**Background**

Owners of small lawns want to cut them without engine, cable or battery. We need a hand-pushed reel lawn mower with a grass catcher. It is used in wet grass and grit, then kept for years in an unheated shed. We plan 50,000 a year.

**Goals**

- Cut a strip at least 320 mm wide.
- Height of cut from 20 mm or less to 40 mm or more, in at least four settings, changed without tools.
- Successive blade cuts no more than 35 mm apart along the lawn.
- The owner can set the blade gap to 0.1 mm or less with ordinary spanners.
- The grip can be held 900 mm above the lawn at every height of cut without adjusting the handle.
- Pulling the mower backwards must not drive the reel.
- The catcher takes 30 N of wet clippings and comes off without tools.

**Constraints**

- Normal push is 40 to 100 N. A push of 150 N along the handle must not bend it permanently.
- Mass with empty catcher: 10 kg at most.
- Overall width: 600 mm at most.
- It ships in a carton of 600 x 600 x 400 mm. The buyer completes the handle without tools.
- Joints that the owner undoes must still come apart after years of wet grass.
- Factory cost, packed: about 45 euros.

The maker is a garden-tool factory that does coating, grinding, heat treatment, moulding, pressing, sewing, turning, welding, and tube and wire bending. It buys castings, extrusions, forgings, powder-metal parts, rubber, timber and standard hardware.

# The design

Positions are given from the wheel axle, rearward and upward.

## What the push has to do

The 150 N push sets most loads. If one wheel takes all of it, its gear teeth see 150 x 95/84 = 170 N. The polypropylene teeth meet the pinion over 11 mm; their bending stress must be worked out before release. At the blade edges the whole push is worth 150 x 95/4.2/62.5 = 54 N. For the wheels and the rear support I allow 150 N each, from the mower's weight, the clippings and the downward part of the push.

## Getting a close cut from a slow wheel

1. **Gear inside the wheel.** A 190 mm wheel rolls 597 mm a turn. An 84-tooth internal gear of module 2 drives a 20-tooth pinion on the reel, 4.2 to 1. The reel turns the same way as the wheel, so its blades sweep the grass back to the knife. An external gear pair would reverse it and need an idler. A chain with 42 and 10 teeth gives the same ratio, but adds sprockets, a chain and a tensioner in the dirt. The gear is moulded with the wheel, which serves the cost.

2. **Five blades.** They cut every 597/(4.2 x 5) = 28.4 mm. Four would give 35.5 mm and miss the target. Each blade twists 100° over its 356 mm, and the blades stand 72° apart, so the next one reaches the knife before the last has left.

3. **Cutting width 356 mm.** Wheels and drive add 161 mm, so 439 mm would just fit the 600 mm limit. That would leave nothing for packing and make the mower heavier to push.

4. **Polypropylene wheels.** Die-cast aluminium has about three times the density and needs machining. Polypropylene takes the gear, hub and rim in one shot and does not swell in wet grass. EPDM tyres are stretched over 15 keys on the rim.

5. **A freewheel without springs.** A sintered pawl slides in a slot across the shaft. Steep faces inside the pinion drive it; in reverse, long ramps push it to and fro. The ratchet sits in a 31 mm hub beside the pinion's teeth, which leaves 4.4 mm of metal round its pockets.

## Holding a 0.05 mm gap in a sheet-metal frame

6. **A screwed frame.** Two 2 mm pressed side plates are joined by a folded shield and a 12 mm tie rod, with six M5 screws. A fully welded frame would shut the finished reel out. Ball bearings 6902 slide in their seats against wave washers, which take up differences in frame width.

7. **The reel.** Four 2 mm spiders on a 17 mm shaft carry blades of C45, 2.5 mm thick. The blades are welded soft, then hardened along the edge and ground as one cylinder of 125 mm.

8. **The knife moves, the reel stays.** A hardened C45 strip is riveted to a 2 mm steel carrier, which turns on two bushes with 0.03 mm of play. At each end two opposed nuts clamp its flange on an M6 bolt in the tie rod. Moving the reel instead would upset the gear mesh. One flat of a nut moves the edge 1/6 x 49.8/30 = 0.28 mm, so 0.05 mm takes about 11° of turn.

## Changing the cut without moving the gears

9. **A rear roller.** Raising the wheels on the frame would pull the gears apart. Instead, two brackets swing a roller down through 48°. This tilts the frame 17.8° about the axles and raises the knife edge from 16 to 45 mm. Five seats give about 16, 23, 30, 38 and 45 mm.

10. **Seats, not friction.** At a bracket, 150 N at 88 mm becomes 206 N at the lock, 64 mm from the pivot. A knob drops into a recess 1 mm deep and carries this by its edge. Neighbouring recesses overlap, which leaves about 7 mm of edge, or 29 MPa, to be tested. Eight separate rollers can turn at different speeds in a bend.

## One hand height for every cut

11. **A floating handle.** A handle fixed for 900 mm at the lowest cut would rise to about 1,060 mm at the highest, because the frame tilts. This one turns on pins between stops 31° apart. The grip reaches 567 to 933 mm at the lowest cut and 836 to 1,072 mm at the highest, so 836 to 933 mm serves them all.

12. **Split twice for the carton.** With the lower loop pinned on and lowered, the mower measures 517 x 510 x 268 mm. A one-piece upper part would be about 750 mm long and not fit. Two uprights and an upper loop are each under 440 mm. Six M6 cup square bolts hold themselves in square holes, and winged knobs tighten them by hand.

13. **Thin tube.** The handle is S355 tube of 19 mm, with 1.2 mm wall below and 0.8 mm above, to save mass. If the top crossbar carries all the bending, 75 N x 199.5 mm over 200 mm³ gives 75 MPa, against a yield of 355 MPa.

## Catching the clippings

14. **A cloth bag on 5 mm wire.** Mesh walls and a close floor weigh less than a moulded box. Two hooks rest on the tie rod; a strap round the handle's crossbar holds the rear. Opening its buckle frees the bag.

15. **Stainless where the coat is broken.** Handle bolts, handle pins, pivot bolts and lock studs sit in bare holes or bite through paint, so they are stainless. Most other steel is painted, zinc coated or greased.

## Making 50,000 a year

- **Plates, shield, guards, saddles:** blanked and pressed; powder coated.
- **Spiders, blades, bed knife, carrier:** stamped; blades twisted, carrier bent, cutting edges hardened and ground.
- **Axles, pins, bearing seats:** cold headed; those welded in are low-carbon steel.
- **Pinions, pawls, bushes:** sintered, with shapes that leave the die straight.
- **Wheels, caps, rollers:** moulded polypropylene, with draft and even walls.
- **Tyres, grip:** moulded rubber; extruded foam, cut to length.
- **Brackets, knobs:** moulded glass-filled nylon.
- **Shaft, rods:** cut from bar, then drilled or turned; journals ground after welding.
- **Tubes and wire:** bent, with one radius for the tubes and one for the wire.
- **Bag and strap:** cut flat and sewn.
- **Label:** punched from white PET film.
- **Bought:** the cold-headed, sintered, rubber and foam parts above, and bearings, wave washers, clips, screws, nuts, bolts, studs, rivets and buckle.

## Assembly

1. Weld, harden and grind the reel; press on the bearings.
2. Weld axles, seats, stops and guards to the plates; coat them with the seats' bores plugged; add studs and wave washers.
3. Press the clinch nuts into the shield and stick on its label; set reel and shield between the plates and screw them together.
4. Fit the riveted knife, roller, brackets, bushes and pivot bolts.
5. Screw in the tie rod with its adjusters; add upper nuts and height knobs.
6. Pin on the lower loop.
7. Fit pawls, pinions, wheels, tyres and caps.
8. Set the knife with paper and lock the nuts.
9. Weld saddles and spigots to the uprights, slide the grip onto the upper loop, sew the bag round its frame, and pack.
10. The buyer bolts on the uprights and upper loop, hooks on the catcher and closes the strap.

## Check against the brief

- **Cutting width:** met, 356 mm.
- **Height of cut:** met, 16 to 45 mm in five settings, by hand.
- **Cut spacing:** met, 28.4 mm.
- **Blade gap:** drawn at 0.05 mm; the nuts are fine enough, but setting along the whole edge is to be tested. If the clamped flange doesn't hold back the bushes' play, the edge can shift 0.03 x 79.8/30 = 0.08 mm, and the bushes need a closer fit.
- **Grip at 900 mm:** met at every cut.
- **No drive in reverse:** to be tested with dirty grease.
- **Catcher:** comes off without tools; the 30 N load is to be tested. That is 3.1 kg, which 9 litres hold only at 0.34 kg a litre or more; if weighed wet clippings are lighter, the bag must grow.
- **150 N push:** met in the top tube at 75 MPa; laps, plug joints and flattened ends are to be tested.
- **Normal push of 40 to 100 N:** not shown; to be measured in wet grass with a full catcher.
- **Mass:** met, 8.4 kg.
- **Width:** met, 517 mm over the hub caps.
- **Carton:** to be tested by packing. The mower leaves 132 mm above it for the catcher, 112 mm high, and 83 mm beside it for the handle pieces.
- **Handle completed without tools:** met, six knobs.
- **Joints that still open after years:** to be tested.
- **Wet, grit and storage:** rust on the cutting edges and wave washers, and grit in the gears, need a long trial.
- **Cost:** not costed. The moulded gears, springless freewheel and pressed frame serve it; grinding the reel works against it.

**Trade-offs and open points**

- The catcher holds only about 9 litres to its rim, so it needs frequent emptying.
- The reel is open to fingers in front and behind, as on other push reel mowers. This hazard stays open: guards must be tried, and the client asked whether a warning alone will do. A blank label would leave owners unwarned, so the one on the shield shows a hand and a boot struck out beside a cutter. These signs are punched through the white film and show the blue coat, so there is no ink to wear off. Whether their edges stay stuck in wet grass is to be tested.
- The shield's rear lip stands about 6 mm off the blades; whether a boot can press it onto them is to be tested.
- Wheels of 190 mm roll harder over rough ground than larger ones.
- Only the frame screws align the bearing seats. An error of 0.5 mm over 379 mm is about 5 minutes of arc. Any tilt of the welded seats adds to this, so whether the bearings accept both is to be tested; the knife is set afterwards.

design.py (build123d, millimetres) builds the pieces and their assembly, and ends with product, the parts list, where each made piece names the folder of its shop programs. Its other words: bodies: what moves as one, the first standing still; joins: how the copies of a body hold; joints: a tree, each at 0 in the pose drawn; flexible: thin and springy; stops: copies that meet at the end of a range; couples: gears, screws, belts and cables; followers: pushed along until they touch; rolls: how it runs on the floor; order: each copy with the way it comes from, and how far; show: about six seconds of the product at work; along: threaded on before the wire is fixed; pushed: stays until it is moved on; slings: cloth or cord fast to two bodies; in_place: wound, tied or threaded where it sits; carries: the load of its use; yearly: how many are made in a year; spec: the ratings, loads, sizes and flows of such a product; lead: screwed in along its way. Part 1 of 2:

FILE: design.py
"""Push reel mower with grass catcher. It runs toward -y; side views are (y, z) from the wheel axle."""
import math

from build123d import *


UP = (Align.CENTER, Align.CENTER, Align.MIN)
DOWN = (Align.CENTER, Align.CENTER, Align.MAX)
SIDES = (-1, 1)


def polar(r, angle):
    return Vector(r, 0).rotate(Axis.Z, angle)


def tan(angle):
    return math.tan(math.radians(angle))


# Wheels: z runs outward from the tyre's inner face
WHEEL_R, TYRE_X, TYRE_W, TYRE_BORE = 95, 206, 42, 89
NOTCHES, NOTCH_W, NOTCH_L, NOTCH_DEEP = 30, 9.5, 19, 3.2
WALL, RIM_FROM, RIM_TO, WEB_Z = 2.5, 4, 41.5, 22
TYRE_STRETCH, KEYS, KEY_W, KEY_H, KEY_T = 1.2, 15, 8, 2, 2.4  # the tyre is stretched over keys that hold it sideways and take its torque
HUB_D, HUB_FROM, HUB_TO, WHEEL_BORE, RIBS, RIB_H, RIB_T = 18, -5.3, 33, 12.3, 6, 9, 1.8
GUSSET_R, GUSSET_H = 48, 17  # gussets brace the hub on the gear's side and slope away under the pinion
CAP_R, CAP_WALL, CAP_FOOT, PRY_SLOT = 85.8, 2, WEB_Z + WALL / 2 + RIB_H + 0.1, (6, 10)
FINGER_R, FINGER_W, FINGER_T, FINGER_CATCH = 30, 24, 2.4, 0.8  # the cap's spring fingers catch behind the web
CAP_FACE = [(CAP_R, 41.5), (76, 43.5), (75, 44.3), (51, 46.5), (49.5, 47.8), (38, 48.3), (36.5, 50), (31, 50.3), (29.5, 51.3), (0, 52)]

# Drive, 4.2 to 1; gears, ratchets and axles run in grease
MODULE, RING_TEETH, PINION_TEETH, BACKLASH = 2, 84, 20, 0.15
RATIO = RING_TEETH / PINION_TEETH
PINION_X, PINION_W, PINION_BORE, PINION_HUB, PINION_HUB_L, RATCHET_DEEP = 199, 22, 15, 31, 9.5, 10
RATCHET_TIP, RATCHET_ROOT, RATCHET_POCKET, RATCHET_LAND = 8, 11.1, 50, 5
PAWL_X, PAWL_L, PAWL_W, PAWL_T, PAWL_LAND, PAWL_BEVEL, SLOT_W, SLOT_L = 204, 18.5, 7, 4, 0.8, 25, 4.2, 7

# Reel
REEL_DROP = 18.5
REEL = polar(MODULE * (RING_TEETH - PINION_TEETH) / 2, -REEL_DROP)
CUT_W, REEL_R, BLADES, TWIST, REEL_TURN = 356, 62.5, 5, -100, 184
BLADE_T, BLADE_H, BLADE_RAKE = 2.5, 23, 15
SPIDER_X, SPIDER_T, SPIDER_R, SPIDER_ROOT, SPIDER_BORE = (-168, -56, 56, 168), 2, 54, 32, 17.1
SHAFT_D, JOURNAL_D, RELIEF_D, SHAFT_END, CENTRE_D = 17, 15.005, 14.6, 225.2, 4  # journals k5, ground between centres
END_D, END_FROM = 14.9, 194  # the bearing slides over this end, and the pinion runs on it
RING_X, RING_GROOVE, RING_SLOT = 221.2, 12, 1.35  # groove for an E-clip DIN 6799
BEARING_X, BEARING_D, BEARING_BORE, BEARING_W = 186, 28, 15, 7  # bearing 6902
WAVE_D, WAVE_BORE, WAVE_T, WAVE_H, WAVE_GAP = 27.6, 23, 0.3, 1.7, 1.4  # a wave washer behind each outer ring takes up the frame's width
SEAT_D, SEAT_BORE, SEAT_SPIGOT, SEAT_SPIGOT_L, SEAT_LIP = 34, BEARING_D + 0.02, 30, 2.5, 23  # the outer ring slides in it

# Side plates: z runs outward from the disc's inner face
PLATE_X, PLATE_T, DISC_R, DISC_RIM, PANEL_H = 202, 2, 87.5, 6, 6
INNER_X, OUTER_X = PLATE_X - PANEL_H, PLATE_X - PANEL_H + PLATE_T
NOSE, NOSE_R, PANEL_RISE, PANEL_SLOPE, DISH, DISH_R = (0, -16), 40, 3, 22, (-8, -31), 17
DART, DART_SLOPE = (12, -62), 32
ARM = [(20, 20), (102, 30), (146, 2), (207, -51), (207, -73), (150, -85), (60, -85), (20, -69)]
VENTS, VENT_L, VENT_W, DRAIN, DRAIN_D = [(62, 229), (76, 266)], 7, 2.5, (46, -69), 7
GUARD_T, GUARD_H, GUARD_FOOT, GUARD_RAMP, GUARD_AT = 1.5, 7, 77, 10, -20  # a strip shuts the gear case where the arm leaves the disc
PIVOT, TIE, LUG = Vector(131, -68), Vector(161, -53), Vector(109, -4)
AXLE_D, AXLE_HEAD, AXLE_CLIP, AXLE_GROOVE = 12, 28, 46.2, 10
PIN_D, PIN_HOLE, PIN_HEAD, PIN_K, PIN_GROOVE = 8, 8.2, 13, 2, 7
STOP_L, LUG_CLIP = 7, 5.3
PIVOT_D, PIVOT_L, PIVOT_HEAD, PIVOT_K, PIVOT_HOLE = 10, 7, 14, 3, 6.2  # shoulder bolt M6: it clamps the knife's bush to the plate
PIVOT_SQUARE, PIVOT_NECK, PIVOT_SHANK, THREAD_BLANK = 6.2, 1.6, 15, 5.35  # its square neck keeps it from turning with the bracket
BUSH_D, BUSH_L, BUSH_SLEEVE = PIVOT_D - 0.03, 4, 2.4  # the knife's ear turns on the sleeve in a reamed hole, greased
SCREW_L, SCREW_HOLE, CLINCH_HOLE, TIE_D, TIE_TAP = 8, 5.5, 6.4, 12, 9  # for M5 screws

# Shield: x across, y down its top from the front ridge
SHIELD_AT = Pos(0, -26, WHEEL_R + 64) * Rot(-9, 0, 0)
SHIELD_T, SHIELD_R, SHIELD_TOP, SHIELD_FRONT, FRONT_DROP = 1.2, 5, 76, 51, 68
FRONT_LIP, FRONT_LIP_TURN, REAR_LIP, REAR_LIP_TURN = 9, 70, 4, 35
END_R, END_DEEP, SHIELD_SCREWS = 3, 20, [(18, -12), (60, -12)]
EMBOSS_L, EMBOSS_W, EMBOSS_R, EMBOSS_H, EMBOSS_AT = 361, 16, 4, 1.2, 24.5
LABEL_L, LABEL_W, LABEL_T, LABEL_Y = 164, 45, 0.2, 44

# Bed knife: y runs back from its edge, its ground face is z = 0
KNIFE_GAP, KNIFE_TILT, KNIFE_W, KNIFE_T, KNIFE_LAND, KNIFE_BEVEL = 0.05, 12, 25, 2.6, 0.5, 30
KNIFE_STRIP, KNIFE_FACE = 3, 11  # the face ahead of the rivets is ground straight on the carrier
KNIFE_STEP = KNIFE_STRIP - KNIFE_T
EDGE = REEL + polar(REEL_R + KNIFE_GAP, -70)
KNIFE_AT = Pos(0, EDGE.X, WHEEL_R + EDGE.Y) * Rot(KNIFE_TILT, 0, 0)
RIVETS, RIVET_HOLE = [(80 * k, 17) for k in range(-2, 3)], 4.2
CARRIER_T, CARRIER_R, CARRIER_RISE, CARRIER_H, FOOT_BACK = 2, 2, 60, 57, 27
CARRIER_END = INNER_X - (BUSH_SLEEVE + CARRIER_T) / 2 - CARRIER_R
CARRIER_AT = KNIFE_AT * Pos(0, FOOT_BACK, CARRIER_R - KNIFE_T) * Rot(CARRIER_RISE - KNIFE_TILT, 0, 0) * Pos(0, 0, -CARRIER_R - CARRIER_T)
CARRIER_FOOT = ((-CUT_W / 2, 0), (CUT_W / 2, 0), CARRIER_T, [(CARRIER_RISE - KNIFE_TILT, CARRIER_R, 18)])
CARRIER_TOP = ((173, CARRIER_H), (-173, CARRIER_H), CARRIER_T, [(-CARRIER_RISE, CARRIER_R, 28)])
CARRIER_EARS = [((s * CARRIER_END, 16 - s * 12), (s * CARRIER_END, 16 + s * 12), CARRIER_T, [(-90, CARRIER_R, 21)]) for s in SIDES]
ADJUSTER_X, ADJUSTER_L, ADJUSTER_SLOT = 160, 45, (9.5, 6.6)  # two opposed nuts on each bolt set the gap and lock it

# Height of cut, 16 to 45 mm in five seats; the bracket's origin is the pivot
ROLLER_R, ROLLER_L, ROLLERS, ROD_D = 21, 48, 8, 10
ROLLER_ARM, ARM_DROP, SWING, SEATS = 88, 4, 48, 5
ROLLER = polar(ROLLER_ARM, -ARM_DROP)
LOCK_R, LOCK_ANGLE, LOCK_SLOT, SEAT_DEEP = 64, 6, 6.6, 1
LOCK = PIVOT + polar(LOCK_R, LOCK_ANGLE)
BRACKET_T, BRACKET_W, SOCKET_D, SOCKET_L, SOCKET_FLOOR = 4, 22, 16, 4.8, 2
TIP, TIP_SIZE, TIP_RIM, TIP_RIM_L = Vector(45, 55), (41, 22), 4, 11  # the finger grip by which the bracket is swung

# Handle: x across, y up the handle from its pins, z toward the front
LEAN, DROP, LIFT = 45.5, 16, 15  # it floats between stops that leave room for the tilt of every height of cut
HANDLE_AT = Pos(0, LUG.X, WHEEL_R + LUG.Y) * Rot(LEAN, 0, 0)
TUBE_D, LOWER_WALL, UPPER_WALL, BEND_R, SPLAY = 19, 1.2, 0.8, 45, 14
LEG_X, LEG_TAIL, LEG_FLAT, KNEE_Y, CROSS_Y = 199.5, 12, 59, 163, 341
LAP_FROM, LAP_BOLTS = 64, (78, 125)  # along the splayed leg, from the knee
SADDLE_T, SADDLE_EDGE, SADDLE_TO, UPRIGHT_FROM, UPRIGHT_MITRE = 2, 2, 390, 353, 55
SADDLE_DRAFT, FLAT_CORNER, ROUND_CORNER, FLAT_TO, ROUND_FROM = 8, 4, 11, 133, 157  # along the lap the saddle's back is flat, as a seat for the knobs
UPPER_X, SEAM_Y, TOP_BOLT_Y, TOP_Y = 160, 588, 609, 967
SPIGOT_D, SPIGOT_WALL, SPIGOT_L = 17, 1.5, 100  # it slides into the coated mouth of the upper loop
GRIP_D, GRIP_BORE, GRIP_FROM = 29, TUBE_D - 0.4, 878
BOLT_L, BOLT_HOLE, NECK_HOLE = 35, 6.6, 6.8  # for cup square bolts M6, ISO 8678
KNOB_L, KNOB_W, KNOB_H, KNOB_HUB, KNOB_NECK = 34, 16, 18, 15, 6
NUT_AF, NUT_H, NUT_Z = 10, 5.2, 5  # the knob is moulded round a nut M6, ISO 4032
KNEE = Vector(LEG_X, KNEE_Y)
LEG_EDGE = (math.pi * (TUBE_D - LOWER_WALL) / 2 + LOWER_WALL) / 2
STOPS = [LUG + Vector(along, side * (LEG_EDGE + PIN_D / 2)).rotate(Axis.Z, LEAN + swing) for along, side, swing in ((26, -1, -DROP), (16, 1, LIFT))]

# Catcher, in the product's own frame; its cloth is taut, without sag or folds
WIRE_D, WIRE_R, BAG_X, BAG_TOP, BAG_REAR = 5, 9, 177, 128, 497
POST_Y, HOOK_LEG = TIE.X + 3 * WIRE_R, 10
FLOOR_FRONT, FLOOR_REAR = Vector(POST_Y + WIRE_D, 58), Vector(450, 22)
CLOTH_T, HEM_R, SEAM_W, STRAP_W, STRAP_T = 0.5, 2.6, 12, 20, 1
BUCKLE_W, BUCKLE_H, BUCKLE_L, BUCKLE_SOCKET, BUCKLE_SLOT, BUCKLE_BAR = 26, 7.5, 42, 27, 3.2, 2.8


def leg(p, q, t, folds):
    """Where the last flat of a flange begins: x along the edge p to q, y out of the sheet, z along the flat."""
    along = Vector(q) - Vector(p)
    here, run = Plane((Vector(p) + Vector(q)) / 2 + (0, 0, t / 2), along, along.cross(Vector(0, 0, 1))).location, 0
    for angle, radius, length in folds:
        r = math.copysign(radius + t / 2, angle)
        here, run = here * Pos(0, r, run) * Rot(-angle, 0, 0) * Pos(0, -r, 0), length
    return here


def flange(p, q, t, folds):
    """Sheet that runs on from the edge p to q through folds of (angle upward, inside radius, flat after it)."""
    edge, here, solids = Face.make_rect((Vector(q) - Vector(p)).length, t), leg(p, q, t, []), []
    for k, (angle, radius, length) in enumerate(folds):
        r = math.copysign(radius + t / 2, angle)
        solids.append(here * Solid.revolve(edge, abs(angle), Axis((0, r, 0), (-r, 0, 0))))
        here = leg(p, q, t, folds[: k + 1])
        solids.append(here * Solid.extrude(edge, (0, 0, length)))
        here *= Pos(0, 0, length)
    return solids


def hem(t, r, past=15):
    """The fold that wraps cloth round a wire and leads it back to its seam."""
    return [(180 + past, r, (r + r * math.cos(math.radians(past)) - 0.1) / math.sin(math.radians(past)))]


def bent(points, radius, d, bore=0):
    """Tube or wire along a line of corners."""
    with BuildPart() as rod:
        with BuildLine() as line:
            FilletPolyline(*points, radius=radius)
        with BuildSketch(Plane(points[0], z_dir=Vector(points[1]) - Vector(points[0]))):
            Circle(d / 2)
            if bore:
                Circle(bore / 2, mode=Mode.SUBTRACT)
        sweep(path=line.wire())
    return rod.part


def turned(profile):
    """A solid of revolution about z from (r, z) corners, rounded where a radius follows."""
    with BuildPart() as body:
        with BuildSketch(Plane.XZ) as section:
            Polygon(*[p[:2] for p in profile], align=None)
            for r, z, radius in (p for p in profile if p[2:]):
                fillet(section.vertices().sort_by_distance((r, z, 0))[0], radius)
        revolve()
    return body.part


def gear(teeth, root, tip, thicker):
    """Involute outline, 20 degrees, with a tooth on the x axis."""
    pitch = MODULE * teeth / 2
    base = pitch * math.cos(math.radians(20))
    roll = lambda r: math.tan(a := math.acos(min(base / r, 1))) - a
    half = lambda r: math.degrees((math.pi * MODULE / 2 + thicker) / (2 * pitch) + roll(pitch) - roll(r))
    start = max(root, base)
    with BuildSketch() as outline:
        with BuildLine():
            for k in range(teeth):
                at = k * 360 / teeth
                for s in SIDES:
                    ThreePointArc(*[polar(r, at + s * half(r)) for r in (start, (start + tip) / 2, tip)])
                    if root < start:
                        Line(polar(root, at + s * half(root)), polar(start, at + s * half(root)))
                Line(polar(tip, at - half(tip)), polar(tip, at + half(tip)))
                Line(polar(root, at + half(root)), polar(root, at + 360 / teeth - half(root)))
        make_face()
    return outline.face()


# ---- Frame
def plate_form(depth):
    """All that lies on the wheel's side of the side plate's skin, taken that deep into the sheet."""
    with BuildPart() as form:
        with BuildSketch(Plane.XY.offset(depth)):
            Circle(DISC_R - depth)
        extrude(amount=30)
        fillet(form.edges().sort_by(Axis.Z)[0], 5 - depth)
        r = NOSE_R - depth * tan(22.5)
        with BuildSketch(Plane.XY.offset(depth - PANEL_H)):
            with BuildLine():
                nose = CenterArc(NOSE, r, 90 + PANEL_RISE, 180 - PANEL_RISE - PANEL_SLOPE)
                Polyline(nose @ 1, nose @ 1 + polar(270, -PANEL_SLOPE), nose @ 0 + polar(250, PANEL_RISE), nose @ 0)
            make_face()
        extrude(amount=24, taper=-45)
        fillet(form.faces().sort_by(Axis.Z)[0].edges().filter_by(lambda e: e.center().X < 200), 6 - depth)
        with BuildSketch(Plane.XY.offset(depth / math.cos(math.radians(DART_SLOPE)) + 1) * Pos(DART)):  # a dart stiffens the panel's wall
            RegularPolygon((PANEL_H + 0.5) / tan(DART_SLOPE), 4, major_radius=False, rotation=-PANEL_SLOPE)
        extrude(amount=-PANEL_H, taper=90 - DART_SLOPE)
        ball = (DISH_R**2 + 9) / 6  # a dish 3 deep
        with Locations(Pos(*DISH, 3 - PANEL_H - ball) * Rot(90, 0, 0)):
            Sphere(ball + depth, mode=Mode.SUBTRACT)
    return form.part


def plate_outline():
    with BuildSketch() as outline:
        Polygon(*ARM, align=None)
        fillet(outline.vertices().filter_by(lambda v: v.X > 100), 12)
        Circle(DISC_R + 0.1)
    return outline.sketch


SHIELD_HOLES = [((p := (SHIELD_AT * Pos(0, y, z)).position).Y, p.Z - WHEEL_R) for y, z in SHIELD_SCREWS]
PLATE_HOLES = [((0, 0), AXLE_D + 0.1), (REEL, SEAT_SPIGOT + 0.1), (DRAIN, DRAIN_D), (LUG, PIN_HOLE), (LOCK, 6),
               *[(p, PIN_D + 0.1) for p in STOPS], *[(p, SCREW_HOLE) for p in (TIE, *SHIELD_HOLES)]]
SQUARE_HOLE = PIVOT_SQUARE + 0.2


def make_right_plate():
    with BuildPart() as plate:
        add(plate_form(0))
        add(plate_form(PLATE_T), mode=Mode.SUBTRACT)
        with BuildSketch(Plane.XY.offset(DISC_RIM)):
            add(plate_outline())
            for at, d in PLATE_HOLES:
                with Locations(at):
                    Circle(d / 2, mode=Mode.SUBTRACT)
            with Locations(PIVOT):
                Rectangle(SQUARE_HOLE, SQUARE_HOLE, mode=Mode.SUBTRACT)
            for r, angle in VENTS:
                with Locations(polar(r, angle)):
                    SlotOverall(VENT_L, VENT_W, rotation=angle + 90, mode=Mode.SUBTRACT)
        extrude(amount=-20, mode=Mode.INTERSECT)
    return plate.part


def make_left_plate():
    return mirror(make_right_plate(), Plane.XY)


GUARD_R = DISC_R + 0.15


def make_gear_guard():
    """An arc about z that stands on the panel; its ends ramp up the panel's walls."""
    foot, top = (polar(GUARD_R, angle).Y for angle in (GUARD_FOOT / 2, GUARD_FOOT / 2 + GUARD_RAMP))
    with BuildPart() as guard:
        add(make_ring(2 * (GUARD_R + GUARD_T), 2 * GUARD_R, GUARD_H))
        with BuildSketch(Plane.YZ):
            Polygon((-foot, 0), (foot, 0), (top, GUARD_H), (-top, GUARD_H), align=None)
        extrude(amount=2 * GUARD_R, mode=Mode.INTERSECT)
    return guard.part


def shield_line(beyond=0):
    """The corners of the shield's skin from lip to lip, in the side view."""
    chin, rear = polar(SHIELD_FRONT, 180 + FRONT_DROP), Vector(SHIELD_TOP, 0)
    return [chin + polar(FRONT_LIP + beyond, 180 + FRONT_DROP + FRONT_LIP_TURN), chin, Vector(), rear, rear + polar(REAR_LIP + beyond, -REAR_LIP_TURN)]


def shield_form(depth):
    """All that lies under the shield's skin, taken that deep into the sheet."""
    with BuildPart() as form:
        with BuildSketch(Plane.YZ) as section:
            Polygon(*shield_line(60)[::-1], align=None)
            offset(amount=-depth, kind=Kind.INTERSECTION)
            fillet(section.vertices(), SHIELD_R - depth)
        extrude(amount=PLATE_X - depth, both=True)
        fillet(form.faces().filter_by(Axis.X).edges(), END_R - depth)
        with BuildSketch(Rot(FRONT_DROP, 0, 0) * Pos(0, -EMBOSS_AT, -depth)):
            RectangleRounded(EMBOSS_L, EMBOSS_W, EMBOSS_R)
        extrude(amount=EMBOSS_H, taper=55)
    return form.part


def make_shield():
    front, *_, rear = shield_line()
    with BuildPart() as shield:
        add(shield_form(0))
        add(shield_form(SHIELD_T), mode=Mode.SUBTRACT)
        with BuildSketch(Plane.YZ):
            Polygon(front - polar(40, FRONT_DROP + FRONT_LIP_TURN - 90), front + polar(END_R, FRONT_DROP + FRONT_LIP_TURN - 90), (8, -END_DEEP), (SHIELD_TOP - 6, -END_DEEP), rear + polar(20, 90 - REAR_LIP_TURN), (-60, 20), align=None)
            with Locations(SHIELD_SCREWS):
                Circle(CLINCH_HOLE / 2, mode=Mode.SUBTRACT)
        extrude(amount=PLATE_X + 1, both=True, mode=Mode.INTERSECT)
    return shield.part


def make_label():
    with BuildPart() as label:
        with BuildSketch():
            RectangleRounded(LABEL_L, LABEL_W, 1)
        extrude(amount=LABEL_T)
        with BuildSketch(Rot(0, 0, 180)):  # the warning, read from behind: a hand and a boot struck out beside a cutter
            with Locations((-50, -7)):
                RectangleRounded(23, 16, 4)
            with Locations((-59, 5), (-53, 5), (-47, 5), (-41, 5)):
                SlotOverall(20, 4, rotation=90)
            with Locations((-38, -5)):
                SlotOverall(16, 4.5, rotation=50)
            Polygon(*[polar(r, k * 360 / BLADES + a) for k in range(BLADES) for r, a in ((17, 0), (8, 12))], align=None)
            Polygon((32, -15), (46, -15), (48, -12), (51, -12), (51, -15), (60, -15), (59, 16), (47, 16), (47, 2), (34, -5), (32, -9), align=None)
            with Locations((-50, -1), (49, -1)):
                Rectangle(50, 3, rotation=45, mode=Mode.SUBTRACT)
        extrude(amount=1, both=True, mode=Mode.SUBTRACT)
    return label.part


def headed(d, length, head, k, groove=None):
    """A pin along z from under its head, with a clip groove (diameter, from, width)."""
    with BuildPart() as pin:
        Cylinder(head / 2, k, align=DOWN)
        Cylinder(d / 2, length, align=UP)
        chamfer(pin.edges().sort_by(Axis.Z)[-1], 0.5)
        if groove:
            with BuildSketch(Plane.XY.offset(groove[1])):
                Circle(d)
                Circle(groove[0] / 2, mode=Mode.SUBTRACT)
            extrude(amount=groove[2], mode=Mode.SUBTRACT)
    return pin.part


# Grooves for E-clips DIN 6799
AXLE = (AXLE_D, AXLE_CLIP + 4, AXLE_HEAD, 3, (AXLE_GROOVE, AXLE_CLIP, 1.25))
HANDLE_PIN = (PIN_D, LUG_CLIP + 3, PIN_HEAD, PIN_K, (PIN_GROOVE, LUG_CLIP, 0.95))
STOP_PIN = (PIN_D, STOP_L, PIN_HEAD, PIN_K)


def make_axle():
    return headed(*AXLE)


def make_handle_pin():
    return headed(*HANDLE_PIN)


def make_pivot_bolt():
    with BuildPart() as bolt:
        add(turned([(0, 0), (THREAD_BLANK / 2, 0), (THREAD_BLANK / 2, -PIVOT_NECK - 1), (3, -PIVOT_NECK - 1), (3, -PIVOT_SHANK), (0, -PIVOT_SHANK)]))
        Box(PIVOT_SQUARE, PIVOT_SQUARE, PIVOT_NECK, align=DOWN)
        Cylinder(PIVOT_D / 2, PIVOT_L, align=UP)
        with Locations((0, 0, PIVOT_L)):
            Cylinder(PIVOT_HEAD / 2, PIVOT_K, align=UP)
    return bolt.part


def make_pivot_bush():
    with BuildPart() as bush:
        Cylinder(BUSH_D / 2, BUSH_SLEEVE, align=UP)
        with Locations((0, 0, BUSH_SLEEVE)):
            Cylinder(PIVOT_HEAD / 2, BUSH_L - BUSH_SLEEVE, align=UP)
        Hole(PIVOT_HOLE / 2)
    return bush.part


def make_stop_pin():
    return headed(*STOP_PIN)

SEAT_MOUTH, SEAT_FLOOR = BEARING_X - 0.5 - INNER_X, BEARING_X + BEARING_W + WAVE_GAP - INNER_X


def make_bearing_seat():
    with BuildPart() as seat:
        Cylinder(SEAT_D / 2, -SEAT_MOUTH, align=DOWN)
        Cylinder(SEAT_SPIGOT / 2, SEAT_SPIGOT_L, align=UP)
        with Locations((0, 0, SEAT_FLOOR)):
            Cylinder(SEAT_BORE / 2, -SEAT_MOUTH, align=DOWN, mode=Mode.SUBTRACT)
        Hole(SEAT_LIP / 2)
        chamfer(seat.edges().group_by(Axis.Z)[0].sort_by(SortBy.RADIUS)[0], 0.5)
    return seat.part


def tapped_rod(d, half):
    with BuildPart() as rod:
        Cylinder(d / 2, 2 * half, rotation=(0, 90, 0))
        with Locations([Pos(s * half, 0, 0) * Rot(0, s * 90, 0) for s in SIDES]):
            Cylinder(2.5, TIE_TAP, align=DOWN, mode=Mode.SUBTRACT)  # M5
            Cylinder(2.1, TIE_TAP + 3, align=DOWN, mode=Mode.SUBTRACT)
    return rod.part

def make_tie_rod():
    with BuildPart() as rod:
        add(tapped_rod(TIE_D, INNER_X))
        with GridLocations(2 * ADJUSTER_X, 0, 2, 1):
            Hole(3)  # M6
    return rod.part


# ---- Wheels and drive
RIM_BORE = TYRE_BORE - WALL


def rim_keys():
    """Keys round the rim's middle, or their pockets in the tyre."""
    with BuildPart() as keys:
        with BuildSketch(Plane.XY.offset(WEB_Z)):
            with PolarLocations(TYRE_BORE - 0.5, KEYS):
                Rectangle(2 * KEY_H + 1, KEY_W)
        extrude(amount=KEY_T / 2, both=True, taper=3)
    return keys.part


def hub_gussets():
    web, hub = WEB_Z - WALL / 2, HUB_D / 2 - 1
    with BuildPart() as gussets:
        with BuildSketch(Plane.XY.offset(web)):
            with PolarLocations((hub + GUSSET_R) / 2, RIBS):
                Rectangle(GUSSET_R - hub, RIB_T)
        extrude(amount=-GUSSET_H, taper=1)
        with Locations((0, 0, web)):
            Cone(hub, GUSSET_R, GUSSET_H, align=DOWN, mode=Mode.INTERSECT)
    return gussets.part


def make_wheel():
    w, pitch = WALL / 2, MODULE * RING_TEETH / 2
    flare = (WEB_Z - w - RIM_FROM) * tan(0.6)
    gaps = [Pos(0, 0, z) * gear(RING_TEETH, pitch - 0.9 * MODULE + e, pitch + 1.2 * MODULE + e, BACKLASH + 2.2 * e) for z, e in ((RIM_FROM, flare), (WEB_Z - w, 0))]
    with BuildPart() as wheel:
        add(turned([(HUB_D / 2 + 2, WEB_Z - w), (pitch - 5, WEB_Z - w), (pitch - 5, RIM_FROM), (TYRE_BORE - 0.2, RIM_FROM),
                    (TYRE_BORE, WEB_Z), (TYRE_BORE - 0.2, RIM_TO), (RIM_BORE + 0.1, RIM_TO), (RIM_BORE - 0.15, WEB_Z + w, 1), (HUB_D / 2 + 2, WEB_Z + w)]))
        add(Solid.make_loft([g.outer_wire() for g in gaps], ruled=True), mode=Mode.SUBTRACT)
        add(turned([(WHEEL_BORE / 2, HUB_TO), (WHEEL_BORE / 2, HUB_FROM), (HUB_D / 2 - 0.3, HUB_FROM), (HUB_D / 2, WEB_Z - w, 1),
                    (HUB_D, WEB_Z - w), (HUB_D, WEB_Z + w), (HUB_D / 2, WEB_Z + w, 1), (HUB_D / 2 - 0.15, HUB_TO)]))
        with BuildSketch(Plane.XY.offset(WEB_Z + w - 0.5)):
            with PolarLocations((HUB_D / 2 + RIM_BORE) / 2, RIBS):
                Rectangle(RIM_BORE - HUB_D / 2 + 2, RIB_T)
        extrude(amount=RIB_H + 0.5, taper=1)
        add(hub_gussets())
        add(rim_keys())
        with Locations([(0, s * (FINGER_R - 1.5), WEB_Z) for s in SIDES]):  # windows for the cap's fingers
            Box(FINGER_W + 0.6, 3, WALL, mode=Mode.SUBTRACT)
    return wheel.part


def make_tyre():
    with BuildPart() as tyre:
        with BuildSketch(Plane.XZ) as section:
            with BuildLine():
                crown = ThreePointArc((WHEEL_R - 1, 0), (WHEEL_R, TYRE_W / 2), (WHEEL_R - 1, TYRE_W))
                Polyline(crown @ 1, (TYRE_BORE - TYRE_STRETCH, TYRE_W), (TYRE_BORE - TYRE_STRETCH, RIM_FROM), (TYRE_BORE + 1, 0), crown @ 0)
            make_face()
            fillet(section.vertices().group_by(Axis.X)[-1], 2)
        revolve()
        add(rim_keys(), mode=Mode.SUBTRACT)
        for row, z in enumerate((0, TYRE_W)):  # two staggered rows of notches
            with BuildSketch(*[Plane(polar(WHEEL_R - NOTCH_DEEP, a) + (0, 0, z), (0, 0, 1), polar(1, a)) for a in [(k + row / 2) * 360 / NOTCHES for k in range(NOTCHES)]]):
                SlotOverall(2 * NOTCH_L, NOTCH_W)
            extrude(amount=5, mode=Mode.SUBTRACT)
    return tyre.part


def pry_slot():
    with BuildPart() as slot:
        with BuildSketch(Plane.XY.offset(RIM_TO - 3)):
            with Locations((CAP_R, 0)):
                Rectangle(*PRY_SLOT)
        extrude(amount=6, taper=-3)
    return slot.part


def make_hub_cap():
    under, root = WEB_Z - WALL / 2 - 0.1, CAP_FACE[-2][1] - CAP_WALL + 0.5
    outside, inside = FINGER_R + FINGER_CATCH, FINGER_R + FINGER_CATCH - FINGER_T
    with BuildPart() as cap:
        add(turned([*CAP_FACE, *[(r, z - CAP_WALL) for r, z in CAP_FACE[:0:-1]], (CAP_R - 2, RIM_TO - 1.7, 1), (CAP_R - 1.7, CAP_FOOT), (CAP_R + 0.15, CAP_FOOT)]))
        with BuildSketch(Plane.YZ):  # the barb leads in at 20 degrees, and lets go at 60
            Polygon((inside - 0.3, root), (inside, under - 4), (outside - 1.3, under - 4), (outside, under - FINGER_CATCH / tan(60)), (FINGER_R, under),
                    (FINGER_R, under + WALL + 0.5), (outside + 0.05, under + WALL + 2), (outside + 0.3, root), align=None)
            mirror(about=Plane.YZ)
        extrude(amount=FINGER_W / 2, both=True)
        add(pry_slot(), mode=Mode.SUBTRACT)
        with BuildSketch(Plane.XY.offset(CAP_FACE[-1][1] - 1)):  # a raised oval
            Ellipse(8, 19, rotation=-18)
            Ellipse(6, 16.5, rotation=-18, mode=Mode.SUBTRACT)
        extrude(amount=1.6)
    return cap.part


def ratchet():
    """Three teeth: the steep face drives the pawl, the long ramp pushes it across the shaft."""
    tip, foot = (Vector(x, -PAWL_T / 2 - 0.03) for x in (RATCHET_TIP, RATCHET_ROOT - 0.2))
    crest = 120 - tip.get_angle(Vector(1, 0)) - RATCHET_LAND
    with BuildSketch() as hollow:
        with BuildLine():
            for at in (0, 120, 240):
                pocket = ThreePointArc(foot.rotate(Axis.Z, at), polar(RATCHET_ROOT, at), polar(RATCHET_ROOT, at + RATCHET_POCKET))
                ramp = ThreePointArc(pocket @ 1, polar((RATCHET_ROOT + tip.length) / 2, at + (RATCHET_POCKET + crest) / 2), polar(tip.length, at + crest))
                Polyline(ramp @ 1, tip.rotate(Axis.Z, at + 120), foot.rotate(Axis.Z, at + 120))
        make_face()
    return hollow.face()


def pinion_outline():
    pitch = MODULE * PINION_TEETH / 2
    return gear(PINION_TEETH, pitch - 1.25 * MODULE, pitch + MODULE, -BACKLASH)


def make_right_pinion():
    with BuildPart() as pinion:
        Cylinder(PINION_HUB / 2, PINION_HUB_L, align=UP)
        extrude(Pos(0, 0, PINION_HUB_L) * pinion_outline(), PINION_W - PINION_HUB_L, dir=(0, 0, 1))
        Hole(PINION_BORE / 2)
        extrude(ratchet(), RATCHET_DEEP, dir=(0, 0, 1), mode=Mode.SUBTRACT)
    return pinion.part


def make_left_pinion():
    return mirror(make_right_pinion(), Plane.XZ)


def pawl_outline():
    """Each end has a flat that is driven, and a bevelled back that rides the ramps."""
    end = [Vector(PAWL_L / 2, -PAWL_T / 2), Vector(PAWL_L / 2, PAWL_LAND - PAWL_T / 2), Vector(PAWL_L / 2 - (PAWL_T - PAWL_LAND) * tan(PAWL_BEVEL), PAWL_T / 2)]
    with BuildSketch() as outline:
        Polygon(*end, *[-p for p in end], align=None)
        fillet(outline.vertices(), 0.3)
    return outline.face()


def make_pawl():
    with BuildPart() as pawl:
        extrude(pawl_outline(), PAWL_W / 2, both=True)
    return pawl.part


# ---- Reel: z along the shaft, the first blade on x at its middle
def make_reel_shaft():
    with BuildPart() as shaft:
        steps = [(RELIEF_D, BEARING_X), (JOURNAL_D, BEARING_X + RING_SLOT), (END_D, END_FROM), (RING_GROOVE, RING_X), (END_D, RING_X + RING_SLOT), (None, SHAFT_END - 0.5)]
        half = [(SHAFT_D / 2, BEARING_X), *[(d / 2, z) for (d, start), (_, end) in zip(steps, steps[1:]) for z in (start, end)], (END_D / 2 - 0.5, SHAFT_END),
                (CENTRE_D / 2, SHAFT_END), (0, SHAFT_END - CENTRE_D / 2 / tan(30))]
        add(turned([*[(r, -z) for r, z in half[::-1]], *half]))
        with BuildSketch(Plane.YZ):
            with Locations((0, -PAWL_X), (0, PAWL_X)):
                SlotCenterToCenter(SLOT_L, SLOT_W, rotation=90)
        extrude(amount=SHAFT_D, both=True, mode=Mode.SUBTRACT)
    return shaft.part


BLADE_SEAT = Pos(REEL_R, 0) * Rot(0, 0, BLADE_RAKE)  # at the edge; the blade leans forward


def twisted(outline, length=CUT_W):
    """A section at the reel's middle, carried both ways along the helix."""
    turn = TWIST * length / CUT_W
    return Pos(0, 0, -length / 2) * Rot(0, 0, -turn / 2) * Solid.extrude_linear_with_rotation(outline, (0, 0, 0), (0, 0, length), turn)


def make_blade():
    with BuildSketch() as section:
        with Locations(BLADE_SEAT * Pos(2, 0)):
            Rectangle(BLADE_H + 5, BLADE_T, align=Align.MAX)
        Circle(REEL_R, mode=Mode.INTERSECT)  # spin grinding bevels the leaning blade to an edge
    back = (BLADE_SEAT * Pos(-BLADE_H, -BLADE_T / 2)).position
    with BuildPart() as blade:
        add(twisted(section.face()))
        with BuildSketch(Plane.XZ):  # the back is trimmed along the stroke of the twisting die
            with BuildLine():
                trim = Spline(*[(back.rotate(Axis.Z, TWIST * z / CUT_W).X, z) for z in range(-180, 181, 45)])
                Polyline(trim @ 1, (0, 180), (0, -180), trim @ 0)
            make_face()
        extrude(amount=REEL_R, both=True, mode=Mode.SUBTRACT)
    return blade.part


def spider_outline():
    seat = -BLADE_T - 0.3
    arm = [(BLADE_SEAT * Pos(r - REEL_R, y)).position for r, y in ((SPIDER_R, seat - 7), (SPIDER_R, seat), (SPIDER_ROOT, seat))]
    with BuildSketch() as star:
        Polygon(*[p.rotate(Axis.Z, k * 360 / BLADES) for k in range(BLADES) for p in arm], align=None)
        fillet(star.vertices(), 2)
    return star.face()


def make_spider():
    with BuildPart() as spider:
        extrude(spider_outline(), SPIDER_T, dir=(0, 0, 1))
        Hole(SPIDER_BORE / 2)
    return spider.part


# ---- Bed knife
def make_bed_knife():
    with BuildPart() as knife:
        with BuildSketch(Plane.YZ):
            Polygon((0, 0), (0, -KNIFE_LAND), ((KNIFE_T - KNIFE_LAND) / tan(KNIFE_BEVEL), -KNIFE_T), (KNIFE_W, -KNIFE_T),
                    (KNIFE_W, KNIFE_STEP), (KNIFE_FACE, KNIFE_STEP), (KNIFE_FACE, 0), align=None)
        extrude(amount=CUT_W / 2, both=True)
        with Locations(RIVETS):
            Hole(RIVET_HOLE / 2)
    return knife.part


FLANGE_Z = (CARRIER_AT * leg(*CARRIER_TOP)).position.Z + CARRIER_T / 2
CARRIER_RIVETS = [CARRIER_AT.inverse() * KNIFE_AT * Pos(*p, -KNIFE_T) for p in RIVETS]
CARRIER_SLOTS = [CARRIER_AT.inverse() * Pos(s * ADJUSTER_X, TIE.X, FLANGE_Z) for s in SIDES]
CARRIER_PIVOT = CARRIER_AT.inverse() * Pos(0, PIVOT.X, WHEEL_R + PIVOT.Y)


def make_knife_carrier():
    with BuildPart() as carrier:
        Box(2 * CARRIER_END, CARRIER_H, CARRIER_T, align=(Align.CENTER, Align.MIN, Align.MIN))
        for side in (CARRIER_FOOT, CARRIER_TOP, *CARRIER_EARS):
            add(flange(*side))
        with BuildSketch(*CARRIER_RIVETS):
            Circle(RIVET_HOLE / 2)
        with BuildSketch(*CARRIER_SLOTS):
            SlotOverall(*ADJUSTER_SLOT, rotation=90)
        extrude(amount=-CARRIER_T, mode=Mode.SUBTRACT)
        with Locations(CARRIER_PIVOT * Rot(0, 90, 0)):
            Cylinder(PIVOT_D / 2, 2 * PLATE_X, mode=Mode.SUBTRACT)
    return carrier.part


# ---- Height of cut
def make_right_bracket():
    with BuildPart() as bracket:
        with BuildSketch() as outline:
            SlotCenterPoint(ROLLER / 2, ROLLER, BRACKET_W)
            SlotArc(Edge.make_circle(LOCK_R, start_angle=-ARM_DROP, end_angle=LOCK_ANGLE + SWING), BRACKET_W + 2)
            with Locations(TIP):
                RectangleRounded(*TIP_SIZE, 5)
        extrude(amount=BRACKET_T - SEAT_DEEP)
        with BuildSketch(Plane.XY.offset(BRACKET_T - SEAT_DEEP)):
            add(outline.sketch)
            with PolarLocations(LOCK_R, SEATS, LOCK_ANGLE, SWING, endpoint=True):  # seats for the knob's hub
                Circle(KNOB_HUB / 2 + 0.2, mode=Mode.SUBTRACT)
        extrude(amount=SEAT_DEEP)
        with BuildSketch(Plane.XY.offset(BRACKET_T)):
            Circle(SOCKET_D / 2)
        extrude(amount=PIVOT_L - BRACKET_T - 0.4)
        with BuildSketch(Plane.XY.offset(BRACKET_T) * Pos(TIP)):  # a rim thickens the grip
            RectangleRounded(*TIP_SIZE, 5)
            offset(amount=-WALL, mode=Mode.SUBTRACT)
            split(bisect_by=Plane.ZX.offset(TIP_SIZE[1] / 2 - TIP_RIM_L))
        extrude(amount=TIP_RIM, taper=2)
        with BuildSketch():
            with Locations(ROLLER):
                Circle(SOCKET_D / 2)
        extrude(amount=-SOCKET_L, taper=1)
        with BuildSketch():
            Circle(PIVOT_D / 2 + 0.1)
            SlotArc(Edge.make_circle(LOCK_R, start_angle=LOCK_ANGLE, end_angle=LOCK_ANGLE + SWING), LOCK_SLOT)
        extrude(amount=10, mode=Mode.SUBTRACT)
        with Locations(ROLLER):
            Cylinder(ROD_D / 2 + 0.1, SOCKET_L, align=DOWN, mode=Mode.SUBTRACT)
        with Locations(ROLLER + (0, 0, BRACKET_T)):
            CounterBoreHole(SCREW_HOLE / 2, 5.5, BRACKET_T - SOCKET_FLOOR)
    return bracket.part


def make_left_bracket():
    return mirror(make_right_bracket(), Plane.XY)


def make_roller():
    end, r = ROLLER_L / 2, ROLLER_R
    half = [(r, 0), (r - 0.2, end - 4.5), (r - 2, end - 2), (r - 2, end - 0.3), (r - 4, end - 0.3), (r - 3.8, end - 4), (r - 3.2, 1.2, 1), (ROD_D / 2 + 2.8, 1.2, 1), (ROD_D / 2 + 2.5, end), (ROD_D / 2 + 0.4, end), (ROD_D / 2 + 0.15, 0)]
    return turned([*half, *[(x, -z, *rounded) for x, z, *rounded in half[-2:0:-1]]])


def make_roller_rod():
    return tapped_rod(ROD_D, OUTER_X)


# ---- Handle
def pressed_end(wall, flat):
    """A tube's end pressed shut, from its tip along y, thin along x."""
    wide, bore = math.pi * (TUBE_D - wall) / 2 + wall, TUBE_D - 2 * wall
    with BuildPart() as end:
        with BuildSketch(Plane.ZX):
            SlotOverall(wide, 2 * wall)
        extrude(amount=flat)
        for shut, round_, mode in (((wide, 2 * wall), TUBE_D, Mode.ADD), ((wide - 2 * wall, 0.1), bore, Mode.SUBTRACT)):
            with BuildSketch(Plane.ZX.offset(flat)):
                SlotOverall(*shut)
            with BuildSketch(Plane.ZX.offset(flat + 1.2 * TUBE_D)):
                SlotOverall(round_ + 0.1, round_)
            loft(mode=mode)
    return end.part


def both(points):
    """The right half of a line of corners, and its mirror image."""
    return [*points, *[Vector(-p.X, p.Y, p.Z) for p in points[::-1]]]


SPLAYED = Pos(KNEE) * Rot(0, 0, SPLAY)  # y runs up the right leg from its knee
LOWER_LINE = both([Vector(LEG_X, -LEG_TAIL), KNEE, Vector(LEG_X - (CROSS_Y - KNEE_Y) * tan(SPLAY), CROSS_Y)])
SADDLE_LINE = [(SPLAYED * Pos(0, LAP_FROM)).position, Vector(UPPER_X, KNEE_Y + (LEG_X - UPPER_X) / tan(SPLAY)), Vector(UPPER_X, SADDLE_TO)]
UPPER_LINE = both([Vector(UPPER_X, SEAM_Y), Vector(UPPER_X, TOP_Y)])
GRIP_LINE = both([Vector(UPPER_X, GRIP_FROM), Vector(UPPER_X, TOP_Y)])
LAP_HOLES = [Rot(0, turn, 0) * SPLAYED * Pos(0, y) * Rot(0, 90, 0) for turn in (180, 0) for y in LAP_BOLTS]  # z outward
TOP_HOLES = [Pos(s * UPPER_X, TOP_BOLT_Y) for s in SIDES]


def bolt_hole():
    """For a cup square bolt: the neck's square is in the wall under its head."""
    return Cylinder(BOLT_HOLE / 2, 2 * TUBE_D) + Box(NECK_HOLE, NECK_HOLE, TUBE_D, align=DOWN)


def make_lower_loop():
    start, hole = Vector(LEG_X, LEG_FLAT + 1.2 * TUBE_D - LEG_TAIL), bolt_hole()
    with BuildPart() as loop:
        add(bent(both([start, *LOWER_LINE[1:3]]), BEND_R, TUBE_D, TUBE_D - 2 * LOWER_WALL))
        with Locations(LOWER_LINE[0], LOWER_LINE[-1]):
            add(pressed_end(LOWER_WALL, LEG_FLAT))
        Cylinder(PIN_HOLE / 2, 3 * LEG_X, rotation=(0, 90, 0), mode=Mode.SUBTRACT)
        with Locations(LAP_HOLES):
            add(hole, mode=Mode.SUBTRACT)
    return loop.part


def across_lap(y):
    return Plane((SPLAYED * Pos(0, y)).position, polar(1, SPLAY), polar(1, SPLAY + 90))


def saddle_sweep(section, start, beyond=0):
    """A section, x outward from the tube's axis, carried along the saddle."""
    with BuildPart() as body:
        with BuildLine() as line:
            FilletPolyline(across_lap(start).origin, SADDLE_LINE[1], SADDLE_LINE[2] + (0, beyond), radius=BEND_R)
        sweep(across_lap(start) * section, line.wire())
    return body.part


def saddle_section(depth, corner):
    r = TUBE_D / 2 + SADDLE_T - depth
    back, foot = (r / math.cos(math.radians(SADDLE_DRAFT)) - x * tan(SADDLE_DRAFT) for x in (r, -TUBE_D / 2))
    with BuildSketch() as section:
        Polygon((-TUBE_D / 2, -foot), (r, -back), (r, back), (-TUBE_D / 2, foot), align=None)
        fillet(section.vertices().group_by(Axis.X)[-1], corner - depth)
    return section.face()


def saddle_form(depth, beyond=8):
    """All that lies inside the saddle's skin, taken that deep into the sheet; it runs on past ends and edges."""
    flat, round_ = (saddle_section(depth, corner) for corner in (FLAT_CORNER, ROUND_CORNER))
    with BuildPart() as form:
        loft([across_lap(LAP_FROM - beyond) * flat, across_lap(FLAT_TO) * flat, across_lap(ROUND_FROM) * round_], ruled=True)
        add(saddle_sweep(round_, ROUND_FROM, beyond))
    return form.part


def make_saddle():
    with BuildSketch() as trim:
        with Locations((SADDLE_EDGE, 0)):
            Rectangle(TUBE_D, 2 * TUBE_D, align=(Align.MIN, Align.CENTER))
    with BuildPart() as saddle:
        add(saddle_form(0))
        add(saddle_form(SADDLE_T), mode=Mode.SUBTRACT)
        add(saddle_sweep(trim.face(), LAP_FROM), mode=Mode.INTERSECT)
        with Locations(LAP_HOLES[2:]):
            Cylinder(BOLT_HOLE / 2, 2 * TUBE_D, mode=Mode.SUBTRACT)
    return saddle.part


def make_upright():
    with BuildPart() as upright:
        with Locations(Pos(UPPER_X, SEAM_Y) * Rot(90, 0, 0)):
            add(make_ring(TUBE_D, TUBE_D - 2 * UPPER_WALL, SEAM_Y - UPRIGHT_FROM + TUBE_D))
        split(bisect_by=Plane((UPPER_X, UPRIGHT_FROM, 0), z_dir=polar(1, 90 - UPRIGHT_MITRE)))
    return upright.part


def make_spigot():
    hole = bolt_hole()
    with BuildPart() as spigot:
        Cylinder(SPIGOT_D / 2, SPIGOT_L, rotation=(90, 0, 0))
        Cylinder(SPIGOT_D / 2 - SPIGOT_WALL, SPIGOT_L, rotation=(90, 0, 0), mode=Mode.SUBTRACT)
        add(hole, mode=Mode.SUBTRACT)
    return spigot.part

def make_upper_loop():
    hole = bolt_hole()
    with BuildPart() as loop:
        add(bent(UPPER_LINE, BEND_R, TUBE_D, TUBE_D - 2 * UPPER_WALL))
        with Locations(TOP_HOLES):
            add(hole, mode=Mode.SUBTRACT)
    return loop.part


def make_grip():
    return bent(GRIP_LINE, BEND_R, GRIP_D, GRIP_BORE)

def make_knob():
    with BuildPart() as knob:
        with BuildSketch(Plane.XY.offset(KNOB_NECK)):
            quarter = [(KNOB_L / 2, 4), (8.5, 5.2), (3, KNOB_W / 2 + 0.2)]
            half = [*quarter, *[(-x, y) for x, y in quarter[::-1]]]
            Polygon(*half, *[(-x, -y) for x, y in half], align=None)
        extrude(amount=KNOB_H - KNOB_NECK, taper=1.5)
        fillet(knob.edges().group_by(Axis.Z)[1], 2)
        fillet(knob.faces().sort_by(Axis.Z)[-1].edges(), 1)
        Cone(KNOB_HUB / 2, KNOB_HUB / 2 + 0.15, KNOB_NECK, align=UP)
        with BuildSketch(Plane.XY.offset(KNOB_NECK)):  # the wings are cored from below
            with GridLocations(22.6, 0, 2, 1):
                RectangleRounded(6.8, 5.4, 1)
        extrude(amount=9.5, taper=1, mode=Mode.SUBTRACT)
        add(turned([(0, 0), (3.45, 0), (3.35, NUT_Z), (3.35, NUT_Z + NUT_H), (3.6, KNOB_H), (0, KNOB_H)]), mode=Mode.SUBTRACT)
        add(Pos(0, 0, NUT_Z) * make_nut(), mode=Mode.SUBTRACT)
    return knob.part


# ---- Catcher: each cloth lies flat on z = 0 with its inside up
HOOK_Z = WHEEL_R + TIE.Y + (TIE_D + WIRE_D) / 2 - WIRE_R  # the hook's crown lies on the tie rod
RIM_LINE = both([Vector(BAG_X, y, z) for y, z in (
    (TIE.X - WIRE_R, HOOK_Z - HOOK_LEG), (TIE.X - WIRE_R, HOOK_Z + WIRE_R), (TIE.X + WIRE_R + 0.01, HOOK_Z + WIRE_R), (TIE.X + WIRE_R + 0.01, HOOK_Z - HOOK_LEG - WIRE_R),
    (POST_Y + 0.02, HOOK_Z - HOOK_LEG - WIRE_R), (POST_Y + 0.02, BAG_TOP), (BAG_REAR, BAG_TOP))])
RIM = Vector(BAG_REAR, BAG_TOP)
CLOTH_OFF, SEAM = HEM_R + CLOTH_T, [(90, CLOTH_T, SEAM_W)]
SEAM_X = BAG_X + HEM_R - 2 * CLOTH_T
FLOOR_L, FLOOR_FALL = (FLOOR_REAR - FLOOR_FRONT).length, math.degrees(math.atan2(*tuple(FLOOR_REAR - FLOOR_FRONT)[1::-1]))
BACK_FOOT = FLOOR_REAR + (CLOTH_T, 0)  # it laps outside the floor
BACK_L, BACK_RISE = (RIM - BACK_FOOT).length, math.degrees(math.atan2(*tuple(RIM - BACK_FOOT)[1::-1]))
FLOOR_AT = Pos(0, *tuple(FLOOR_FRONT)[:2]) * Rot(FLOOR_FALL, 0, 0) * Pos(0, 0, -CLOTH_OFF)
BACK_AT = Pos(0, *tuple(BACK_FOOT)[:2]) * Rot(BACK_RISE, 0, 0) * Pos(0, 0, -CLOTH_OFF)
FLOOR_SHAPE = [(-SEAM_X, 0), (SEAM_X, 0), (SEAM_X, FLOOR_L), (-SEAM_X, FLOOR_L)]
FLOOR_EDGES = [((8 - BAG_X, 0), (BAG_X - 8, 0), CLOTH_T, hem(CLOTH_T, HEM_R)), ((SEAM_X, FLOOR_L), (-SEAM_X, FLOOR_L), CLOTH_T, [(BACK_RISE - FLOOR_FALL, HEM_R, SEAM_W)]),
               ((SEAM_X, 25), (SEAM_X, FLOOR_L - 3), CLOTH_T, SEAM), ((-SEAM_X, FLOOR_L - 3), (-SEAM_X, 25), CLOTH_T, SEAM)]
GAP_X = STRAP_W / 2 + 1  # the strap passes round the wire here
BACK_SHAPE = [(-SEAM_X, 0), (SEAM_X, 0), (SEAM_X, BACK_L), (GAP_X, BACK_L), (GAP_X, BACK_L - 12), (-GAP_X, BACK_L - 12), (-GAP_X, BACK_L), (-SEAM_X, BACK_L)]
BACK_EDGES = [((BAG_X - 10, BACK_L), (GAP_X, BACK_L), CLOTH_T, hem(CLOTH_T, HEM_R)), ((-GAP_X, BACK_L), (10 - BAG_X, BACK_L), CLOTH_T, hem(CLOTH_T, HEM_R)),
              ((SEAM_X, 16), (SEAM_X, BACK_L - 14), CLOTH_T, SEAM), ((-SEAM_X, BACK_L - 14), (-SEAM_X, 16), CLOTH_T, SEAM)]
SIDE_SHAPE = [(POST_Y, FLOOR_FRONT.Y - 2), (FLOOR_REAR.X + 2, FLOOR_REAR.Y - 3), (BAG_REAR + 3, BAG_TOP), (POST_Y, BAG_TOP)]
SIDE_EDGES = [((BAG_REAR - 10, BAG_TOP), (POST_Y + 12, BAG_TOP), CLOTH_T, hem(CLOTH_T, HEM_R)), ((POST_Y, BAG_TOP - 24), (POST_Y, FLOOR_FRONT.Y + 6), CLOTH_T, hem(CLOTH_T, HEM_R))]


def make_rim_wire():
    return bent(RIM_LINE, WIRE_R, WIRE_D)


def make_floor_wire():
    with BuildPart() as wire:
        Cylinder(WIRE_D / 2, 2 * BAG_X + WIRE_D)
    return wire.part


HOOP_FROM = FLOOR_FRONT + polar(WIRE_D / 2, FLOOR_FALL)
HOOP_LINE = both([Vector(BAG_X - 1, p.X, p.Y) for p in (HOOP_FROM, FLOOR_REAR)])


def make_floor_hoop():  # it keeps the floor spread and taut
    return bent(HOOP_LINE, WIRE_R, WIRE_D)


def cloth(shape, edges, t=CLOTH_T):
    with BuildPart() as panel:
        with BuildSketch():
            Polygon(*shape, align=None)
        extrude(amount=t)
        for edge in edges:
            add(flange(*edge))
    return panel.part


def make_bag_floor():
    return cloth(FLOOR_SHAPE, FLOOR_EDGES)


def make_bag_back():
    return cloth(BACK_SHAPE, BACK_EDGES)


def make_left_bag_side():
    return cloth(SIDE_SHAPE, SIDE_EDGES)


def make_right_bag_side():
    return mirror(make_left_bag_side(), Plane.XY)


# The strap is one loop round the crossbar and the rim wire, closed by the buckle in its rear run
CROSS = (HANDLE_AT * Pos(0, CROSS_Y)).position
STRAP_SPAN, STRAP_R = CROSS - Vector(0, BAG_REAR, BAG_TOP), TUBE_D / 2 + 0.1
STRAP_OPEN = math.degrees(math.asin((STRAP_R - HEM_R) / STRAP_SPAN.length))
STRAP_RUN = (STRAP_R - HEM_R) / tan(STRAP_OPEN)
STRAP_AT = Pos(CROSS) * Rot(math.degrees(math.atan2(-STRAP_SPAN.Z, -STRAP_SPAN.Y)) + STRAP_OPEN, 0, 0) * Pos(0, 0, -STRAP_R - STRAP_T)
BAR_R, BAR_TO_BAR, STRAP_TAIL = 2.2, BUCKLE_L - 2 * BUCKLE_BAR + 0.6, 80  # the tail lets the loop out
STRAP_SHAPE = [(-STRAP_W / 2, 0), (STRAP_W / 2, 0), (STRAP_W / 2, STRAP_RUN), (-STRAP_W / 2, STRAP_RUN)]
STRAP_EDGES = [(*STRAP_SHAPE[:2], STRAP_T, [(180 + 2 * STRAP_OPEN, STRAP_R, 22), *hem(STRAP_T, BAR_R, 18)]),
               (*STRAP_SHAPE[2:], STRAP_T, [(180 - 2 * STRAP_OPEN, HEM_R, STRAP_RUN - 22 - BAR_TO_BAR), (198, BAR_R, 13), (-18, STRAP_T, STRAP_TAIL)])]
BUCKLE_AT = STRAP_AT * leg(*STRAP_EDGES[0][:3], STRAP_EDGES[0][3][:1]) * Pos(0, STRAP_T / 2 + BAR_R - BUCKLE_H / 2, 22 + BUCKLE_SOCKET - BUCKLE_BAR + 0.3) * Plane.ZX.location


def make_strap():
    return cloth(STRAP_SHAPE, STRAP_EDGES, STRAP_T)


def make_buckle_half(length, prongs):
    """Half of a side-release buckle along x from the joint; the plug has the prongs and the ladder lock."""
    with BuildPart() as half:
        with BuildSketch(Plane.XZ):
            Polygon((0, 0), (length - 10, 0), (length, 2.2), (length, BUCKLE_H - 2.2), (length - 10, BUCKLE_H), (0, BUCKLE_H), align=None)
        extrude(amount=BUCKLE_W / 2, both=True)
        fillet(half.edges().group_by(Axis.X)[-1].filter_by(Axis.Z), 2)
        with Locations([(length + BUCKLE_SLOT / 2 - k * (BUCKLE_BAR + BUCKLE_SLOT), 0) for k in range(1, 2 + prongs)]):
            Box(BUCKLE_SLOT, STRAP_W + 1, 3 * BUCKLE_H, mode=Mode.SUBTRACT)
        with BuildSketch(Plane.XY.offset(1.4)):
            with Locations((-8 if prongs else 8, 0)):
                Rectangle(16, BUCKLE_W - 5)
            with Locations((-10.5 if prongs else 10.5, 0)):
                RectangleRounded(11, BUCKLE_W + (not prongs), 2)
        extrude(amount=BUCKLE_H - 2.8, mode=Mode.ADD if prongs else Mode.SUBTRACT)
    return half.part


def make_handle_bolt():
    """Cup square bolt M6 with a small head and short neck."""
    with BuildPart() as bolt:
        with BuildSketch(Plane.XZ):
            with BuildLine():
                Polyline((0, 3), (0, -BOLT_L), (2.4, -BOLT_L), (3, 0.6 - BOLT_L), (3, 0), (6.5, 0), (6.5, 0.5))
                TangentArc((0, 3), (6.5, 0.5), tangent=(1, 0))
            make_face()
        revolve()
        with BuildSketch():
            RectangleRounded(6.3, 6.3, 0.5)
        extrude(amount=-2.5)
    return bolt.part


def make_lock_stud():
    with BuildPart() as stud:
        Cylinder(3, 18, align=UP)
    return stud.part


def make_ring(outside, bore, width):
    with BuildPart() as ring:
        Cylinder(outside / 2, width, align=UP)
        Hole(bore / 2)
    return ring.part


def make_wave_washer():
    wave = (WAVE_H - WAVE_T) / 2
    rims = [Edge.make_spline([polar(d / 2, a) + (0, 0, wave + wave * math.cos(math.radians(3 * a))) for a in range(0, 360, 10)], periodic=True) for d in (WAVE_BORE, WAVE_D)]
    with BuildPart() as washer:
        extrude(Face.make_surface_from_curves(*rims), WAVE_T, dir=(0, 0, 1))
    return washer.part


def make_clip(groove, outside, t, gap):
    """E-clip or circlip in its groove."""
    with BuildPart() as clip:
        add(make_ring(outside, groove, t))
        with Locations((outside / 2, 0)):
            Box(outside, gap, 3 * t, mode=Mode.SUBTRACT)
    return clip.part
